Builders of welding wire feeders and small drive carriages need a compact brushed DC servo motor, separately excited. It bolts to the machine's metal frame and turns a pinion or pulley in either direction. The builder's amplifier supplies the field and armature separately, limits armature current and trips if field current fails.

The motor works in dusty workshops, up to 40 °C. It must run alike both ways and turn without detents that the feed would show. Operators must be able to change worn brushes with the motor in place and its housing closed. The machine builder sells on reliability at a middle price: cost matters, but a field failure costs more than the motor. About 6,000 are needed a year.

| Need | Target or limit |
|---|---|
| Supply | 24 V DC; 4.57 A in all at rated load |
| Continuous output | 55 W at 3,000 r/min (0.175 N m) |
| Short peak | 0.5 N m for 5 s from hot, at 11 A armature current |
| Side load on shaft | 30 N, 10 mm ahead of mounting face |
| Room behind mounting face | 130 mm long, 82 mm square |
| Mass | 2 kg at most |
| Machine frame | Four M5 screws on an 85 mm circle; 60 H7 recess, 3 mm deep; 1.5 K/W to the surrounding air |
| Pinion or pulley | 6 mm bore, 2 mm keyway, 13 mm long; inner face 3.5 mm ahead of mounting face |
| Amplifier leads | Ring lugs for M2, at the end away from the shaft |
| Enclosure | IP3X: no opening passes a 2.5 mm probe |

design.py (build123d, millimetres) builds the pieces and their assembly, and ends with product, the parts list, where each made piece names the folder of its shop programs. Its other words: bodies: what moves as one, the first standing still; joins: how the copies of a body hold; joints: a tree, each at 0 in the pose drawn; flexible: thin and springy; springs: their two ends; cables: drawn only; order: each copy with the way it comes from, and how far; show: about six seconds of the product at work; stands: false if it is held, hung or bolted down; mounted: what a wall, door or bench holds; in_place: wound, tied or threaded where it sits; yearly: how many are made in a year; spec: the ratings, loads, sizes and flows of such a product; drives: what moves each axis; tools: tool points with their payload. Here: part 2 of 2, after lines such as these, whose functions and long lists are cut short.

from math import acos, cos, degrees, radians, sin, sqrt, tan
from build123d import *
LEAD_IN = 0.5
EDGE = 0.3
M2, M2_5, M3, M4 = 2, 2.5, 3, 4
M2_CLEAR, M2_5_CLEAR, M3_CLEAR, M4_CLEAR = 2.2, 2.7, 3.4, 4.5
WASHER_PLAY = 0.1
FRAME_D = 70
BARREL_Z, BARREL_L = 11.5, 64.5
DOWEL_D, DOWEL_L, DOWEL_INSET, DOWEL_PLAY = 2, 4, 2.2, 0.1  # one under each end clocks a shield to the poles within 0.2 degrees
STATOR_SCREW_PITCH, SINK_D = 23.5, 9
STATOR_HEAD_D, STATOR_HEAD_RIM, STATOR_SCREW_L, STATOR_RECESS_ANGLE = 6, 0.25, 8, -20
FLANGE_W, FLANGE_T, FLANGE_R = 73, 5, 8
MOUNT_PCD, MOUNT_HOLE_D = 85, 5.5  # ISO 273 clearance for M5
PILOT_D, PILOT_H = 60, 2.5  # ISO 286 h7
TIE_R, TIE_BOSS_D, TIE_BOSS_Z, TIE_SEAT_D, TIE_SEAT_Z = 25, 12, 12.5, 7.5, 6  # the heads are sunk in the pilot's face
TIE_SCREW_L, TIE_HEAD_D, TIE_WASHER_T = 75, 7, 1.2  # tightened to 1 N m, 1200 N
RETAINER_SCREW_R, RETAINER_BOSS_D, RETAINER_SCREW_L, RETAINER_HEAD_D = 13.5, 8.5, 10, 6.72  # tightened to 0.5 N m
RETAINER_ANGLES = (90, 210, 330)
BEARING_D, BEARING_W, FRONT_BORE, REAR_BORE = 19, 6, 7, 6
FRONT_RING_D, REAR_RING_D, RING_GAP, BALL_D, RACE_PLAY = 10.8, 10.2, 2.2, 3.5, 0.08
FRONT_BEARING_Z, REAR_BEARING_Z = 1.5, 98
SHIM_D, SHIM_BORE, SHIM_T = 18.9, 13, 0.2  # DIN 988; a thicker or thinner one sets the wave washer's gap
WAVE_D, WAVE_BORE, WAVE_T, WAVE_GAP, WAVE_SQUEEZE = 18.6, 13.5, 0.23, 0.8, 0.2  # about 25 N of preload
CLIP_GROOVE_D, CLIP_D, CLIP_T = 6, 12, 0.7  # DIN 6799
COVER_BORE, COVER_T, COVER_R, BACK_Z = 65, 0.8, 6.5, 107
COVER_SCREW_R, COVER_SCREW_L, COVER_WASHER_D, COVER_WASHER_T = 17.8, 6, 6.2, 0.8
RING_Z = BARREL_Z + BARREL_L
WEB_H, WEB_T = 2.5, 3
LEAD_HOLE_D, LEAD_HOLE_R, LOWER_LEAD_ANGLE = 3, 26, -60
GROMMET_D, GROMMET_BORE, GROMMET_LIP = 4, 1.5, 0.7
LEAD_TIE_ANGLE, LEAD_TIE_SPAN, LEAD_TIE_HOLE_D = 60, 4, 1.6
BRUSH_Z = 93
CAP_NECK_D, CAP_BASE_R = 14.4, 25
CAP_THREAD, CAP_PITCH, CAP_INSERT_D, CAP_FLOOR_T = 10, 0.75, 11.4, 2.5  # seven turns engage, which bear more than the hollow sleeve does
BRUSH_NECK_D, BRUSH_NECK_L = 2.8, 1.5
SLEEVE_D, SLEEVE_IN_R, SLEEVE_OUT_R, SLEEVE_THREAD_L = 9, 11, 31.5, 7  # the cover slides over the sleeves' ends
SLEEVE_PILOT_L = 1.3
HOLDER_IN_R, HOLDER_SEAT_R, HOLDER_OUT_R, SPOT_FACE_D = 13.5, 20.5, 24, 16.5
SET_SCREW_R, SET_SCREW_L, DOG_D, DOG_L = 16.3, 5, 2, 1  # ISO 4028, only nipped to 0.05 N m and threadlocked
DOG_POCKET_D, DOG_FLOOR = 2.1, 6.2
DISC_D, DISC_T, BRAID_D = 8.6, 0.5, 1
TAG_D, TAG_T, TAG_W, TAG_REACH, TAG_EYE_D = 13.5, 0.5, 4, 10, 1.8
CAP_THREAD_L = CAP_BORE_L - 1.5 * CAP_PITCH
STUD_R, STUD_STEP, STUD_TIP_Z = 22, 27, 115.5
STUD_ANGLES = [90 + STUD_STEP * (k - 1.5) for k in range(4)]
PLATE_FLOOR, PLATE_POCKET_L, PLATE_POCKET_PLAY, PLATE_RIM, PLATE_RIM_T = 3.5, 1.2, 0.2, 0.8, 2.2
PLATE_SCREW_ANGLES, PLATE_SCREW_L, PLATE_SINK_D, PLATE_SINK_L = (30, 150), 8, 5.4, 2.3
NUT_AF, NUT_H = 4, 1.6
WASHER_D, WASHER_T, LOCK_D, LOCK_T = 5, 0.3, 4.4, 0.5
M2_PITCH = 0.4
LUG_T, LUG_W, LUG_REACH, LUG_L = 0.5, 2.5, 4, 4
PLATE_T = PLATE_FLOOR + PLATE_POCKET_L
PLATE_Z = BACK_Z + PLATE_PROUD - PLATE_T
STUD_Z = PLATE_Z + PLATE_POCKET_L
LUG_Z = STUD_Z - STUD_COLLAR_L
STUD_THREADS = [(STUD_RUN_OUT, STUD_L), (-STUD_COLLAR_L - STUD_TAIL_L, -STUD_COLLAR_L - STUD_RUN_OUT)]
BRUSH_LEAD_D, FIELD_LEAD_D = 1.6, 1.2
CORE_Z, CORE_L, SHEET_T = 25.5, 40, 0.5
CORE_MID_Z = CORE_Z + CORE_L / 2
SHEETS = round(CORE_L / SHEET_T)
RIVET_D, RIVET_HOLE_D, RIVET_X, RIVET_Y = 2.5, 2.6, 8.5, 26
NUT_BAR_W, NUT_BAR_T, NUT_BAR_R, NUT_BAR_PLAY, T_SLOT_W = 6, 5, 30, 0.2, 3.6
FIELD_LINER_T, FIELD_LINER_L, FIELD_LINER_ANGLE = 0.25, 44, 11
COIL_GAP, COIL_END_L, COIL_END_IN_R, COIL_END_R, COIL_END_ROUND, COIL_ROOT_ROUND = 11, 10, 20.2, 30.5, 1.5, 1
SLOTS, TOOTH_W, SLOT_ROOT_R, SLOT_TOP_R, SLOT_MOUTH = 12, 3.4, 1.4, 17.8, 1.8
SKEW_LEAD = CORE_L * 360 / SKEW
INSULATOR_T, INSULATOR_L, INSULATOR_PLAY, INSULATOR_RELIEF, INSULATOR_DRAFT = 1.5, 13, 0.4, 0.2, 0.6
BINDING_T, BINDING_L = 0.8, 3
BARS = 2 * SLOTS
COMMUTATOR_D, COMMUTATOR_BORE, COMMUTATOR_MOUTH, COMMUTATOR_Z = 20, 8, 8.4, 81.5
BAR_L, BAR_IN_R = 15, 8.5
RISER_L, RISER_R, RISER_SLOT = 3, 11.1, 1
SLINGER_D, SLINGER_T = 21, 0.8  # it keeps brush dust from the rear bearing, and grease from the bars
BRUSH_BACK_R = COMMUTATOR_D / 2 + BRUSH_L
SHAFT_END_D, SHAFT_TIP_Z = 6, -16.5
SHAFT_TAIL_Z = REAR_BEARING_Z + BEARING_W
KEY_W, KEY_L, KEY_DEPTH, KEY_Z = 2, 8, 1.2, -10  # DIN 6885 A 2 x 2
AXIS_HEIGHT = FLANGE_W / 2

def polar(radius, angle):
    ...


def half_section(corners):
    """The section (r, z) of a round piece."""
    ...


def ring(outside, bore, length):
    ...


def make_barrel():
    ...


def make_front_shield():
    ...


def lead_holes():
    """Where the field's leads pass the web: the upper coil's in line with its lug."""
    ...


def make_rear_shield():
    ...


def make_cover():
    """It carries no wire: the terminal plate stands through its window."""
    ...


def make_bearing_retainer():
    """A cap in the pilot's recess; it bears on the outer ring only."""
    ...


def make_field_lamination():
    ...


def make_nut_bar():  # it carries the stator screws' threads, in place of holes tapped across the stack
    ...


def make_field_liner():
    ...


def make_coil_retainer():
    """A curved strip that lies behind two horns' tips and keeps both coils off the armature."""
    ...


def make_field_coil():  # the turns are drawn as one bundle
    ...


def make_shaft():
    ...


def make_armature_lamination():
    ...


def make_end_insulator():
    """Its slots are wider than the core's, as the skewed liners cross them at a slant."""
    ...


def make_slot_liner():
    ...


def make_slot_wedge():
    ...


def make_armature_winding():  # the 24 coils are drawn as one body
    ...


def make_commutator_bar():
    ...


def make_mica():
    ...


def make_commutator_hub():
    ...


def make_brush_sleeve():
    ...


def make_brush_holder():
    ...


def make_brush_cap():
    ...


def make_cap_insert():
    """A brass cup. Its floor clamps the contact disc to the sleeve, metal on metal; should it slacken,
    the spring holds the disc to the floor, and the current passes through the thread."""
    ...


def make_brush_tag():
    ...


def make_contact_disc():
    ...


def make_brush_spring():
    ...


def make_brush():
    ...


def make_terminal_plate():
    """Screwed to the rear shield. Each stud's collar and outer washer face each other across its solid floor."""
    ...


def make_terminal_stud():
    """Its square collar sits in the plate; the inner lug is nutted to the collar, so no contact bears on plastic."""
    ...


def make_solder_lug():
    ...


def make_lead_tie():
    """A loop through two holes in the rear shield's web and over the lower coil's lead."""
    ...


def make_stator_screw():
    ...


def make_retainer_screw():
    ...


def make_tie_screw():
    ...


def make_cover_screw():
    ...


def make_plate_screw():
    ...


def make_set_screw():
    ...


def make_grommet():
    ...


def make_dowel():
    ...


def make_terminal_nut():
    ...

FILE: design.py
def make_core_rivet():
    head, dome = 0.875 * RIVET_D, 0.6 * RIVET_D
    with BuildPart() as rivet:
        revolve(half_section([(0, -CORE_L / 2), (RIVET_D / 2, -CORE_L / 2), (RIVET_D / 2, 0), (head, 0), (head - LEAD_IN, dome, dome), (0, dome)]), Axis.Z)
        mirror(about=Plane.XY.offset(-CORE_L / 2))
    return rivet.part


def make_bearing_inner_ring(bore, shoulder):
    with BuildPart() as inner:
        add(ring(shoulder, bore, BEARING_W))
        chamfer(inner.edges().filter_by(GeomType.CIRCLE).group_by(SortBy.RADIUS)[0], EDGE)
        with Locations((0, 0, BEARING_W / 2)):
            Torus((BEARING_D + bore) / 4, (BALL_D + RACE_PLAY) / 2, mode=Mode.SUBTRACT)
    return inner.part


def make_bearing_outer_ring(bore, shoulder):  # the balls are drawn as one ring
    """With its seals and its row of balls, which runs in the inner ring's groove."""
    with BuildPart() as outer:
        add(ring(BEARING_D, shoulder + 2 * RING_GAP, BEARING_W))
        chamfer(outer.edges().filter_by(GeomType.CIRCLE).group_by(SortBy.RADIUS)[-1], EDGE)
        with Locations((0, 0, EDGE)):
            add(ring(shoulder + 2 * RING_GAP, shoulder + RACE_PLAY, BEARING_W - 2 * EDGE))
        with Locations((0, 0, BEARING_W / 2)):
            Torus((BEARING_D + bore) / 4, BALL_D / 2)
    return outer.part


def make_circlip():
    with BuildPart() as clip:
        with BuildSketch():
            Circle(CLIP_D / 2)
            Circle(CLIP_GROOVE_D / 2, mode=Mode.SUBTRACT)
            Rectangle(CLIP_D, 0.85 * CLIP_GROOVE_D, align=(Align.MIN, Align.CENTER), mode=Mode.SUBTRACT)
        extrude(amount=CLIP_T)
    return clip.part


def make_wave_washer():  # it is 1.3 high when free, and is drawn nearly down to its gap
    swing = (WAVE_GAP + WAVE_SQUEEZE - WAVE_T) / 2
    rims = [Edge.make_spline([Vector(*polar(diameter / 2, angle), swing * (1 + cos(radians(3 * angle)))) for angle in range(0, 360, 15)], periodic=True)
            for diameter in (WAVE_BORE, WAVE_D)]
    with BuildPart() as washer:
        add(Solid.extrude(Face.make_surface_from_curves(*rims), (0, 0, WAVE_T)))
    return washer.part


def make_key():
    with BuildPart() as key:
        with BuildSketch():
            SlotOverall(KEY_L, KEY_W)
        extrude(amount=KEY_W)
    return key.part


# ---------------------------------------------------------------- places

def station(z, angle=0.0):
    """On the shaft's axis, turned about it."""
    return Plane((z, 0, AXIS_HEIGHT), x_dir=(0, 1, 0), z_dir=(1, 0, 0)).location * Rot(Z=angle)


def radial(z, angle, radius):
    """Off the axis, with Z pointing away from it and X along it."""
    return station(z, angle) * Plane((radius, 0, 0), x_dir=(0, 0, 1), z_dir=(1, 0, 0)).location


def on_brushes(radius):
    """On both brushes' axes, with Y pointing down."""
    return [radial(BRUSH_Z, turn, radius) * Rot(Z=turn) for turn in (0, 180)]


def on_studs(*stations):
    return [station(z, angle) * Pos(STUD_R, 0) for z in stations for angle in STUD_ANGLES]


def on_ties(z):
    return [station(z, angle) * Pos(TIE_R, 0) * FLIP for angle in (0, 180)]


def around(z, count, start=0.0):
    return [station(z, start + 360 / count * k) for k in range(count)]


def on_skew(z, thickness):
    """Turned so that the slots of a plate from z to z + thickness follow the skew."""
    return station(z, 360 * (z + thickness / 2 - CORE_MID_Z) / SKEW_LEAD)


FLIP = Rot(X=180)
STACK = [CORE_Z + SHEET_T * k for k in range(SHEETS)]
WEB_Z = RING_Z + WEB_H
STATOR_HEAD_R = (FRAME_D - SINK_D + STATOR_HEAD_D) / 2
INNER_NUT_Z = PLATE_Z + PLATE_T + WASHER_T
LOCK_Z = INNER_NUT_Z + NUT_H + WASHER_T
OUTER_NUT_Z = LOCK_Z + LOCK_T + WASHER_T
LUG_LOCK_Z = LUG_Z - LUG_T - LOCK_T

if __name__ == "__main__":
    field_lamination, armature_lamination = make_field_lamination(), make_armature_lamination()
    core_rivet, nut_bar, stator_screw = make_core_rivet(), make_nut_bar(), make_stator_screw()
    field_liner, field_coil, coil_retainer = make_field_liner(), make_field_coil(), make_coil_retainer()
    end_insulator, slot_liner, slot_wedge = make_end_insulator(), make_slot_liner(), make_slot_wedge()
    commutator_bar, mica = make_commutator_bar(), make_mica()
    dowel, plate_screw, grommet = make_dowel(), make_plate_screw(), make_grommet()
    retainer_screw, tie_screw, cover_screw, set_screw = make_retainer_screw(), make_tie_screw(), make_cover_screw(), make_set_screw()
    # Split lock washers are drawn as closed rings, pressed flat
    tie_washer, cover_washer = ring(TIE_HEAD_D, M4 + WASHER_PLAY, TIE_WASHER_T), ring(COVER_WASHER_D, M3 + WASHER_PLAY, COVER_WASHER_T)
    brush_holder, brush_sleeve, brush_tag = make_brush_holder(), make_brush_sleeve(), make_brush_tag()
    brush, brush_spring, contact_disc = make_brush(), make_brush_spring(), make_contact_disc()
    brush_cap, cap_insert = make_brush_cap(), make_cap_insert()
    terminal_stud, solder_lug, terminal_nut = make_terminal_stud(), make_solder_lug(), make_terminal_nut()
    terminal_washer, lock_washer = ring(WASHER_D, M2_CLEAR, WASHER_T), ring(LOCK_D, M2 + WASHER_PLAY, LOCK_T)

    assembly = Compound(children=[
        station(0) * make_front_shield(),  # Front shield-1
        station(BARREL_Z) * make_barrel(),  # Barrel-1
        *[radial(z, 270, FRAME_D / 2 - DOWEL_L) * dowel for z in (BARREL_Z + DOWEL_INSET, RING_Z - DOWEL_INSET)],  # Dowel
        station(RING_Z) * make_rear_shield(),  # Rear shield-1
        station(BACK_Z) * make_cover(),  # Cover-1
        *[place * tie_washer for place in on_ties(TIE_SEAT_Z)],  # Tie lock washer
        *[place * tie_screw for place in on_ties(TIE_SEAT_Z - TIE_WASHER_T)],  # Tie screw
        *[place * Pos(COVER_SCREW_R, 0) * cover_washer for place in around(BACK_Z, 2)],  # Cover lock washer
        *[place * Pos(COVER_SCREW_R, 0) * cover_screw for place in around(BACK_Z + COVER_WASHER_T, 2)],  # Cover screw

        *[station(z) * field_lamination for z in STACK],  # Field lamination
        *[station(CORE_Z + CORE_L) * place * core_rivet for place in GridLocations(2 * RIVET_X, 2 * RIVET_Y, 2, 2)],  # Core rivet
        *[place * Pos(0, NUT_BAR_R - NUT_BAR_T / 2) * nut_bar for place in around(CORE_MID_Z, 2)],  # Nut bar
        *[radial(CORE_MID_Z + side * STATOR_SCREW_PITCH / 2, angle, STATOR_HEAD_R) * Rot(Z=STATOR_RECESS_ANGLE) * stator_screw
          for angle in (90, 270) for side in (-1, 1)],  # Stator screw
        *[place * Rot(X=turn) * field_liner for place in around(CORE_MID_Z, 2) for turn in (0, 180)],  # Field liner
        *[place * field_coil for place in around(CORE_MID_Z, 2)],  # Field coil
        *[place * coil_retainer for place in around(CORE_MID_Z, 2)],  # Coil retainer

        station(0) * make_shaft(),  # Shaft-1
        radial(KEY_Z, 270, SHAFT_END_D / 2 - KEY_DEPTH) * make_key(),  # Key-1
        *[on_skew(z, SHEET_T) * armature_lamination for z in STACK],  # Armature lamination
        on_skew(CORE_Z, -INSULATOR_T) * FLIP * end_insulator,  # End insulator-1
        on_skew(CORE_Z + CORE_L, INSULATOR_T) * end_insulator,  # End insulator-2
        *[place * slot_liner for place in around(CORE_MID_Z, SLOTS)],  # Slot liner
        *[place * slot_wedge for place in around(CORE_MID_Z, SLOTS)],  # Slot wedge
        station(CORE_MID_Z) * make_armature_winding(),  # Armature winding-1
        station(COMMUTATOR_Z - BINDING_L) * ring(2 * (RISER_R + BINDING_T), 2 * RISER_R, BINDING_L),  # Binding cord-1
        station(COMMUTATOR_Z) * make_commutator_hub(),  # Commutator hub-1
        *[place * commutator_bar for place in around(COMMUTATOR_Z, BARS)],  # Commutator bar
        *[place * mica for place in around(COMMUTATOR_Z, BARS, 180 / BARS)],  # Mica segment
        station(COMMUTATOR_Z + BAR_L) * ring(SLINGER_D, COMMUTATOR_BORE + WASHER_PLAY, SLINGER_T),  # Slinger-1

        station(FRONT_BEARING_Z) * make_bearing_inner_ring(FRONT_BORE, FRONT_RING_D),  # Bearing inner ring-1
        station(FRONT_BEARING_Z) * make_bearing_outer_ring(FRONT_BORE, FRONT_RING_D),  # Bearing outer ring-1
        station(REAR_BEARING_Z) * make_bearing_inner_ring(REAR_BORE, REAR_RING_D),  # Rear bearing inner ring-1
        station(REAR_BEARING_Z) * make_bearing_outer_ring(REAR_BORE, REAR_RING_D),  # Rear bearing outer ring-1
        station(FRONT_BEARING_Z - CLIP_T) * make_circlip(),  # Circlip-1
        station(-PILOT_H) * make_bearing_retainer(),  # Bearing retainer-1
        *[station(-PILOT_H, angle) * Pos(RETAINER_SCREW_R, 0) * FLIP * retainer_screw for angle in RETAINER_ANGLES],  # Retainer screw
        station(SHAFT_TAIL_Z) * ring(SHIM_D, SHIM_BORE, SHIM_T),  # Shim-1
        station(SHAFT_TAIL_Z + SHIM_T) * make_wave_washer(),  # Wave washer-1

        *[place * brush_holder for place in on_brushes(HOLDER_OUT_R)],  # Brush holder
        *[place * brush_sleeve for place in on_brushes(HOLDER_OUT_R)],  # Brush sleeve
        *[place * Rot(Z=-90) * brush_tag for place in on_brushes(HOLDER_OUT_R)],  # Brush tag
        *[place * Pos(0, DOG_FLOOR + SET_SCREW_L) * Rot(X=-90) * set_screw for place in on_brushes(SET_SCREW_R)],  # Set screw
        *[place * brush for place in on_brushes(BRUSH_BACK_R)],  # Brush
        *[place * brush_spring for place in on_brushes(BRUSH_BACK_R)],  # Brush spring
        *[place * contact_disc for place in on_brushes(SLEEVE_OUT_R)],  # Contact disc
        *[place * cap_insert for place in on_brushes(CAP_BASE_R)],  # Cap insert
        *[place * brush_cap for place in on_brushes(CAP_BASE_R)],  # Brush cap

        station(PLATE_Z + PLATE_RIM_T) * make_terminal_plate(),  # Terminal plate-1
        *[station(PLATE_Z + PLATE_T - PLATE_SINK_L, angle) * Pos(STUD_R, 0) * plate_screw for angle in PLATE_SCREW_ANGLES],  # Plate screw
        *[place * solder_lug for place in on_studs(LUG_Z)],  # Solder lug
        *[place * terminal_stud for place in on_studs(STUD_Z)],  # Terminal stud
        *[place * terminal_washer for place in on_studs(INNER_NUT_Z - WASHER_T, LOCK_Z - WASHER_T, OUTER_NUT_Z - WASHER_T)],  # Terminal washer
        *[place * lock_washer for place in on_studs(LOCK_Z, LUG_LOCK_Z)],  # Terminal lock washer
        *[place * terminal_nut for place in on_studs(INNER_NUT_Z, OUTER_NUT_Z, LUG_LOCK_Z - NUT_H)],  # Terminal nut
        *[station(WEB_Z) * Pos(*spot) * grommet for spot in lead_holes()],  # Grommet
        station(WEB_Z, LEAD_TIE_ANGLE) * Pos(LEAD_HOLE_R, 0) * make_lead_tie(),  # Lead tie-1
    ])


# ---------------------------------------------------------------- product

def copies(name, last, first=1):
    return [f"{name}-{k}" for k in range(first, last + 1)]


def made(name, material, finish, **more):
    return {name: {"folder": name.lower().replace(" ", "_"), "material": material, "finish": finish, **more}}


def thread(male, d, pitch, start, end):
    return [{"male": male, "d": d, "pitch": pitch, "from": [0, 0, start], "to": [0, 0, end]}]


def put(names, way, travel):
    return {"put": [names] if isinstance(names, str) else names, "from": list(way), "travel": travel}


def along_skew(names, way, travel):
    return {**put(names, way, travel), "lead": SKEW_LEAD, "at": point(0, 0, 0)}


def point(x, y, z):
    """A point across the shaft at station z."""
    return [z, x, AXIS_HEIGHT + y]


def in_trough(radius, angle):
    """On the back of the rear shield's web, between curb and lip, heading round the shaft."""
    return point(*polar(radius, angle), WEB_Z + WEB_T + FIELD_LEAD_D / 2), (0, *polar(1, angle + 90))


def lead(d, finish, *way):
    """A wire through (point, heading) pairs."""
    return {"d": d, "finish": finish, "through": [["stator", list(spot), list(heading)] for spot, heading in way]}


RED, BLACK, MOULDED, ENAMEL = "#e01f28 paint", "#141216 paint", "#1b1a1c plastic", "copper"
FRONT, REAR, ABOVE, BELOW = (-1, 0, 0), (1, 0, 0), (0, 0, 1), (0, 0, -1)
BRUSH_WAYS = [tuple(place.z_axis.direction) for place in on_brushes(0)]
LUG_ENDS = [(place * Pos(LUG_REACH, 0)).position for place in on_studs(LUG_Z - LUG_L)]
TAG_ENDS = [(place * Pos(0, -TAG_REACH - TAG_W / 2)).position for place in on_brushes(HOLDER_OUT_R + TAG_T / 2)]
COIL_END_Z = CORE_MID_Z + FIELD_LINER_L / 2 + COIL_END_L
UPPER_HOLE, LOWER_HOLE = lead_holes()
COMMUTATOR = "moulded commutator 20 x 8 x 16.5, 24 bars with risers, mica insulated, brass bushed"

product = {
    "name": "DC servo motor, 70 mm frame, 24 V 55 W",
    "yearly": 6000,
    "pieces": {
        **made("Front shield", "aluminium A380", BLACK),
        **made("Barrel", "mild steel S235", RED),
        **made("Rear shield", "aluminium A380", BLACK),
        **made("Cover", "steel DC01", BLACK),
        **made("Bearing retainer", "free-cutting steel 11SMnPb30", "zinc steel"),
        # The mill anneals the cores' strip and varnishes it on both sides, which insulates each sheet from the next
        **made("Field lamination", "electrical steel M400-50A", "steel"),
        **made("Armature lamination", "electrical steel M400-50A", "steel"),
        **made("Nut bar", "mild steel S235", "zinc steel"),
        **made("Field liner", "PET", "#e9e2c8 plastic", flexible=True),
        **made("Coil retainer", "PET", "#e9e2c8 plastic", flexible=True),
        **made("Shaft", "steel C45", "steel"),
        **made("End insulator", "PA6-GF30 V0", "#dcd6c0 plastic"),
        **made("Slot wedge", "PET", "#e9e2c8 plastic", flexible=True),
        # Glass-filled polyester bears its shrinkage onto the brass inserts: 45 MPa against a strength of 130
        **made("Brush holder", "PBT-GF30 V0", MOULDED),
        **made("Brush cap", "PBT-GF30 V0", MOULDED),
        **made("Brush sleeve", "brass C360", "brass",
               threads=thread(True, CAP_THREAD, CAP_PITCH, SLEEVE_OUT_R - HOLDER_OUT_R - SLEEVE_THREAD_L, SLEEVE_OUT_R - HOLDER_OUT_R - SLEEVE_PILOT_L)),
        **made("Brush tag", "brass C260", "tin"),
        **made("Brush spring", "stainless steel 304", "stainless steel"),
        **made("Contact disc", "brass C260", "brass"),
        **made("Cap insert", "brass C360", "brass", threads=thread(False, CAP_THREAD, CAP_PITCH, 0, CAP_THREAD_L)),
        **made("Terminal plate", "bakelite", "#221c24 plastic"),
        **made("Terminal stud", "brass C260", "brass", threads=[*thread(True, M2, M2_PITCH, *STUD_THREADS[0]), *thread(True, M2, M2_PITCH, *STUD_THREADS[1])]),
        # Only the wire is bought: the maker winds, tapes and varnishes both windings
        "Field coil": {"bought": "enamelled copper wire 0.375, class F, 480 turns, 12 V 7.5 W", "material": "copper", "finish": ENAMEL, "grams": 92},
        "Armature winding": {"bought": "enamelled copper wire 0.6, class F, 24 coils of 10 turns, 24 V 4 A", "material": "copper", "finish": ENAMEL, "grams": 103},
        # Only the strip is bought: the inserting machine folds it, cuts it off and twists it into the skewed slot
        "Slot liner": {"bought": "slot insulation strip 0.2 x 14 on the reel, polyester laminate DMD, class F", "material": "PET", "finish": "#e9e2c8 plastic",
                       "grams": 0.16, "flexible": True},
        "Binding cord": {"bought": "glass-fibre binding cord 0.8", "material": "fabric", "finish": "#b89a5e fabric", "grams": 0.3},
        "Lead tie": {"bought": "glass-fibre lacing cord 0.8", "material": "fabric", "finish": "#b89a5e fabric", "grams": 0.03},
        "Grommet": {"bought": "silicone grommet 1.5 x 3 for a wall of 3", "material": "silicone", "finish": "black rubber", "grams": 0.04},
        # The commutator is one stock unit. It comes 0.4 over size, and is skimmed and undercut on the finished armature; it is drawn as skimmed
        "Commutator hub": {"bought": COMMUTATOR, "material": "bakelite", "finish": "#4a2a1c plastic", "grams": 6},
        "Commutator bar": {"bought": COMMUTATOR, "material": "copper", "finish": "copper", "grams": 0.55},
        "Mica segment": {"bought": COMMUTATOR, "material": "mica", "finish": "#8a8470 plastic", "grams": 0.02},
        "Slinger": {"bought": "glass-epoxy insulating washer 8.1 x 21 x 0.8", "material": "glass-epoxy laminate", "finish": "#b9b87a plastic", "grams": 0.45},
        "Brush": {"bought": "carbon brush 4 x 6 x 12, copper-graphite, with braid", "material": "graphite", "finish": "#3b3b3d plastic", "grams": 1},
        "Bearing inner ring": {"bought": "BEARING 607"},
        "Bearing outer ring": {"bought": "BEARING 607"},
        "Rear bearing inner ring": {"bought": "BEARING 626"},
        "Rear bearing outer ring": {"bought": "BEARING 626"},
        "Dowel": {"bought": "ISO2338 2x4"},
        "Circlip": {"bought": "DIN6799 6"},
        "Shim": {"bought": "shim ring DIN 988 13 x 19 x 0.2", "material": "steel", "finish": "steel", "grams": 0.23},
        "Wave washer": {"bought": "wave washer 13.5 x 18.6 x 0.23, free height 1.3, for bearing preload", "material": "spring steel", "finish": "blackened steel", "grams": 0.23, "flexible": True},
        "Key": {"bought": "parallel key DIN 6885 A 2 x 2 x 8", "material": "steel C45", "finish": "steel", "grams": 0.24},
        "Core rivet": {"bought": "RIVET 2.5x40"},
        "Stator screw": {"bought": "countersunk cross-recess screw JIS B 1111 M3 x 8", "material": "steel", "finish": RED, "grams": 0.55,
                         "threads": thread(True, M3, 0.5, (M3 - STATOR_HEAD_D) / 2, STATOR_HEAD_RIM - STATOR_SCREW_L)},
        "Retainer screw": {"bought": "ISO10642 M3x10"},
        "Tie screw": {"bought": "ISO4762 M4x75"},
        "Tie lock washer": {"bought": "lock washer DIN 7980 size 4", "material": "spring steel", "finish": "zinc steel", "grams": 0.2},
        "Cover lock washer": {"bought": "lock washer DIN 127 size 3", "material": "spring steel", "finish": "blackened steel", "grams": 0.11},
        "Cover screw": {"bought": "ISO7045 M3x6", "finish": "blackened steel"},
        "Plate screw": {"bought": "ISO7045 M2.5x8", "finish": "blackened steel"},
        "Set screw": {"bought": "dog-point set screw ISO 4028 M3 x 5", "material": "steel", "finish": "blackened steel", "grams": 0.2,
                      "threads": thread(True, M3, 0.5, 0, DOG_L - SET_SCREW_L)},
        "Solder lug": {"bought": "angled solder lug for M2, tinned brass", "material": "brass C260", "finish": "tin", "grams": 0.12},
        "Terminal washer": {"bought": "ISO7089 M2", "material": "brass", "finish": "brass"},
        "Terminal lock washer": {"bought": "lock washer DIN 127 size 2", "material": "spring steel", "finish": "zinc steel", "grams": 0.04},
        "Terminal nut": {"bought": "ISO4032 M2", "material": "brass", "finish": "brass"},
    },
    "bodies": {
        "stator": ["Front shield-1"],
        "armature": ["Shaft-1", "Key-1", "Circlip-1", "Armature winding-1", "Binding cord-1", "Commutator hub-1", "Slinger-1",
                     *copies("Armature lamination", SHEETS), *copies("End insulator", 2), *copies("Slot liner", SLOTS), *copies("Slot wedge", SLOTS),
                     *copies("Commutator bar", BARS), *copies("Mica segment", BARS), "Bearing inner ring-1", "Rear bearing inner ring-1"],
    },
    "joins": [
        *[[name, "Shaft-1", "press"] for name in (*copies("Armature lamination", SHEETS), "Bearing inner ring-1", "Rear bearing inner ring-1", "Commutator hub-1", "Key-1")],
        *[[name, "Barrel-1", "press"] for name in copies("Dowel", 2)],
        *[["Armature winding-1", name, "solder"] for name in copies("Commutator bar", BARS)],
        ["Binding cord-1", "Armature winding-1", "tie"],
        ["Lead tie-1", "Rear shield-1", "tie"],
        ["Slinger-1", "Commutator hub-1", "glue"],
        ["End insulator-1", "Armature lamination-1", "glue"],
        ["End insulator-2", f"Armature lamination-{SHEETS}", "glue"],
        *[[name, "Armature winding-1", "glue"] for name in (*copies("Slot liner", SLOTS), *copies("Slot wedge", SLOTS))],
        *[[f"Field liner-{liner}", f"Field coil-{coil}", "glue"] for liner, coil in ((1, 1), (2, 2), (3, 2), (4, 1))],
        *[[retainer, coil, "glue"] for retainer in copies("Coil retainer", 2) for coil in copies("Field coil", 2)],
        *[[f"Brush holder-{k}", f"Brush sleeve-{k}", "overmould"] for k in (1, 2)],
        *[[f"Brush cap-{k}", f"Cap insert-{k}", "overmould"] for k in (1, 2)],
        *[[f"Brush tag-{k}", f"Brush sleeve-{k}", "solder"] for k in (1, 2)],
        # Medium-strength threadlocker on the screws that take no lock washer
        *[[name, "Front shield-1", "glue"] for name in copies("Retainer screw", 3)],
        *[[f"Stator screw-{k}", f"Nut bar-{bar}", "glue"] for k, bar in ((1, 1), (2, 1), (3, 2), (4, 2))],
        *[[name, "Rear shield-1", "glue"] for name in (*copies("Set screw", 2), *copies("Plate screw", 2))],
    ],
    "joints": [{"name": "shaft", "type": "hinge", "on": "stator", "moves": "armature", "at": point(0, 0, 0), "axis": list(REAR)}],
    # The field is wound, so the motor has no permanent magnets. At the amplifier's limit of 11 A it gives 0.52 N m or more
    # in the air gap, at every angle of the shaft. One field coil is named for the pair
    "drives": [{"joint": "shaft", "by": ["Field coil-1", "Armature winding-1"], "rated": 0.175, "peak": 0.5, "speed": 18000, "brake": False}],
    "tools": [{"on": "Shaft-1", "at": point(0, 0, KEY_Z), "payload_kg": 3}],  # it carries no payload: this is the estimated side load of a pinion or pulley
    "springs": [{"copy": f"Brush spring-{k + 1}", "from": ["stator", on_brushes(BRUSH_BACK_R)[k].position], "to": ["stator", on_brushes(SLEEVE_OUT_R)[k].position]} for k in (0, 1)],

    # Both rails come to the studs from an external servo amplifier, which has the fuse, the field-loss trip and the stop circuit.
    # Armature, 0 to +-24 V, 3.1 A (11 A peak): stud 1, lug, 0.75 mm2 lead, tag 1, sleeve, disc, braid, brush, commutator, winding, and back by tag 2 to stud 4.
    # Field, 24 V, 0.63 A: stud 3, lug, 0.25 mm2 glass-sleeved lead, upper coil, link, lower coil, lead, lug, stud 2.
    # The field's leads pass the web in grommets. All four leads are cut to length, with no slack,
    # and are soldered to their lugs from the side before the cover goes on.
    # The motor has no brake, encoder, sensor, fan or board.
    "cables": [
        lead(BRUSH_LEAD_D, "red plastic", (LUG_ENDS[0], FRONT), (point(20.5, 18.5, 94), (-0.4, 0.8, -0.5)), (TAG_ENDS[0], BELOW)),
        lead(BRUSH_LEAD_D, "black plastic", (LUG_ENDS[3], FRONT), (point(-20.5, 18.5, 94), (-0.4, -0.8, -0.5)), (TAG_ENDS[1], BELOW)),
        lead(FIELD_LEAD_D, "yellow plastic", (LUG_ENDS[2], FRONT), (point(*UPPER_HOLE, COIL_END_Z), FRONT)),
        lead(FIELD_LEAD_D, "blue plastic", (point(*LOWER_HOLE, COIL_END_Z), REAR), (point(*LOWER_HOLE, WEB_Z + WEB_T + GROMMET_LIP), REAR),
             (point(*polar(26.5, -48), 87.5), (0, *polar(1, 42))), in_trough(28.3, -10), in_trough(28.3, 30), in_trough(LEAD_HOLE_R, LEAD_TIE_ANGLE),
             (point(*polar(LEAD_HOLE_R, STUD_ANGLES[1]), 89), REAR), (LUG_ENDS[1], REAR)),
        lead(FIELD_LEAD_D, "white plastic", (point(-21.3, COIL_GAP / 2, 68.5), BELOW), (point(-21.3, -COIL_GAP / 2, 68.5), BELOW)),
        # Each braid is soldered to its disc and lies curled in the spring, with 6 to spare for wear; it is drawn straight
        *[lead(BRAID_D, "copper", (on_brushes(BRUSH_BACK_R + BRUSH_NECK_L)[k].position, BRUSH_WAYS[k]), (on_brushes(SLEEVE_OUT_R + DISC_T)[k].position, BRUSH_WAYS[k])) for k in (0, 1)],
    ],
    "order": [
        # The shaft stands on its collar in the press's nest. A close sleeve drives each sheet home along the knurl, which keeps its angle;
        # the nest turns by an even step between strokes, and so sets the skew
        {"group": "armature", "steps": [
            {"put": ["Shaft-1"]},
            *[put(name, REAR, 85) for name in copies("Armature lamination", SHEETS)],
            put("End insulator-1", FRONT, 50),
            put("End insulator-2", REAR, 45),
            along_skew(copies("Slot liner", SLOTS), FRONT, 90),
            # The press's fixture has a blade in a slot and one between two bars: it sets a bar in line with the slot's middle
            put(["Commutator hub-1", *copies("Commutator bar", BARS), *copies("Mica segment", BARS)], REAR, 30),
            {"put": ["Armature winding-1"], "in_place": "wound"},
            along_skew(copies("Slot wedge", SLOTS), FRONT, 90),
            {"put": ["Binding cord-1"], "in_place": "tied"},
            # Here the armature is varnished, its commutator skimmed true to the journals and undercut, and the whole balanced
            put("Slinger-1", REAR, 12),
            put(["Rear bearing inner ring-1", "Rear bearing outer ring-1"], REAR, 10)]},
        {"group": "field", "steps": [
            {"put": ["Field lamination-1"]},
            *[put(name, REAR, 5) for name in copies("Field lamination", SHEETS, 2)],
            put(copies("Core rivet", 4), REAR, 45),
            put(copies("Nut bar", 2), REAR, 45),
            put(copies("Field liner", 4), REAR, 50),
            {"put": copies("Field coil", 2), "in_place": "wound"},
            # Each retainer is bowed and sprung in behind the horns from the bore
            *[{"put": [name], "path": [[0, side * 14, 0], [60, 0, 0]]} for name, side in zip(copies("Coil retainer", 2), (-1, 1))]]},
        {"group": "frame", "steps": [
            {"put": ["Barrel-1"]},
            put("@field", REAR, 65),
            put(copies("Stator screw", 2), ABOVE, 15),
            put(copies("Stator screw", 4, 3), BELOW, 15),
            put(copies("Dowel", 2), BELOW, 10)]},
        {"group": "rear end", "steps": [{"put": ["Rear shield-1"]}, put(copies("Grommet", 2), REAR, 10), put("Wave washer-1", FRONT, 35), put("Shim-1", FRONT, 35)]},
        *[{"group": f"holder {k}", "steps": [{"put": [f"Brush sleeve-{k}"]}, put(f"Brush holder-{k}", -Vector(way), 15), put(f"Brush tag-{k}", way, 10)]}
          for k, way in enumerate(BRUSH_WAYS, 1)],
        *[{"group": f"cap {k}", "steps": [{"put": [f"Cap insert-{k}"]}, put(f"Brush cap-{k}", way, 10)]} for k, way in enumerate(BRUSH_WAYS, 1)],
        {"group": "terminals", "steps": [
            {"put": ["Terminal plate-1"]},
            put(copies("Terminal stud", 4), FRONT, 20),
            *[put(names, REAR, 12) for names in (copies("Terminal washer", 4), copies("Terminal nut", 4), copies("Terminal washer", 8, 5),
                                                 copies("Terminal lock washer", 4), copies("Terminal washer", 12, 9), copies("Terminal nut", 8, 5))],
            *[put(names, FRONT, 12) for names in (copies("Solder lug", 4), copies("Terminal lock washer", 8, 5), copies("Terminal nut", 12, 9))]]},
        *[{"group": f"tie {k}", "steps": [{"put": [f"Tie screw-{k}"]}, put(f"Tie lock washer-{k}", REAR, 80)]} for k in (1, 2)],
        # The armature stands with the shaft's tail on the anvil and the shield waits on a sprung ring round it;
        # the front bearing is pressed on by its inner ring, so the force goes through the shaft alone
        {"group": "front end", "steps": [
            {"put": ["@armature"]},
            put("Front shield-1", FRONT, 35),
            put(["Bearing inner ring-1", "Bearing outer ring-1"], FRONT, 30),
            {"put": ["Circlip-1"], "path": [[0, -10, 0], [-25, 0, 0]]},
            put("Bearing retainer-1", FRONT, 25),
            put(copies("Retainer screw", 3), FRONT, 30)]},
        {"put": ["@front end"]},
        put("@frame", REAR, 95),
        put("@rear end", REAR, 35),
        *[put(f"@tie {k}", FRONT, 105) for k in (1, 2)],
        {"put": ["Lead tie-1"], "in_place": "tied"},
        *[put(f"@holder {k}", way, 30) for k, way in enumerate(BRUSH_WAYS, 1)],
        put(copies("Set screw", 2), BELOW, 35),
        put("@terminals", REAR, 15),
        put(copies("Plate screw", 2), REAR, 20),
        put("Cover-1", REAR, 40),
        put(copies("Cover lock washer", 2), REAR, 15),
        put(copies("Cover screw", 2), REAR, 15),
        *[put(name, way, 30) for k, way in enumerate(BRUSH_WAYS, 1) for name in (f"Brush-{k}", f"Brush spring-{k}", f"Contact disc-{k}", f"@cap {k}")],
        put("Key-1", BELOW, 10),
    ],
    "show": [{"move": {"shaft": 1080}, "seconds": 2.5}, {"move": {"shaft": 900}, "seconds": 0.8}, {"move": {"shaft": 990}, "seconds": 0.6}, {"move": {"shaft": 0}, "seconds": 2.2}],
    "stands": False,
    "mounted": ["Front shield-1"],
    "spec": {
        "size": [STUD_TIP_Z - SHAFT_TIP_Z, None, FLANGE_W],
        "grams": 1500,
        "volts": 24, "watts": 110,  # the rated input; these windings take about 90 W
        "mates": [["Front shield-1", f"PCD {MOUNT_PCD}"]],
        "loads": [{"joint": "shaft", "newton_metres": 0.5}, {"on": "Shaft-1", "newtons": 30, "way": list(BELOW), "at": point(0, 0, KEY_Z)}],
    },
}
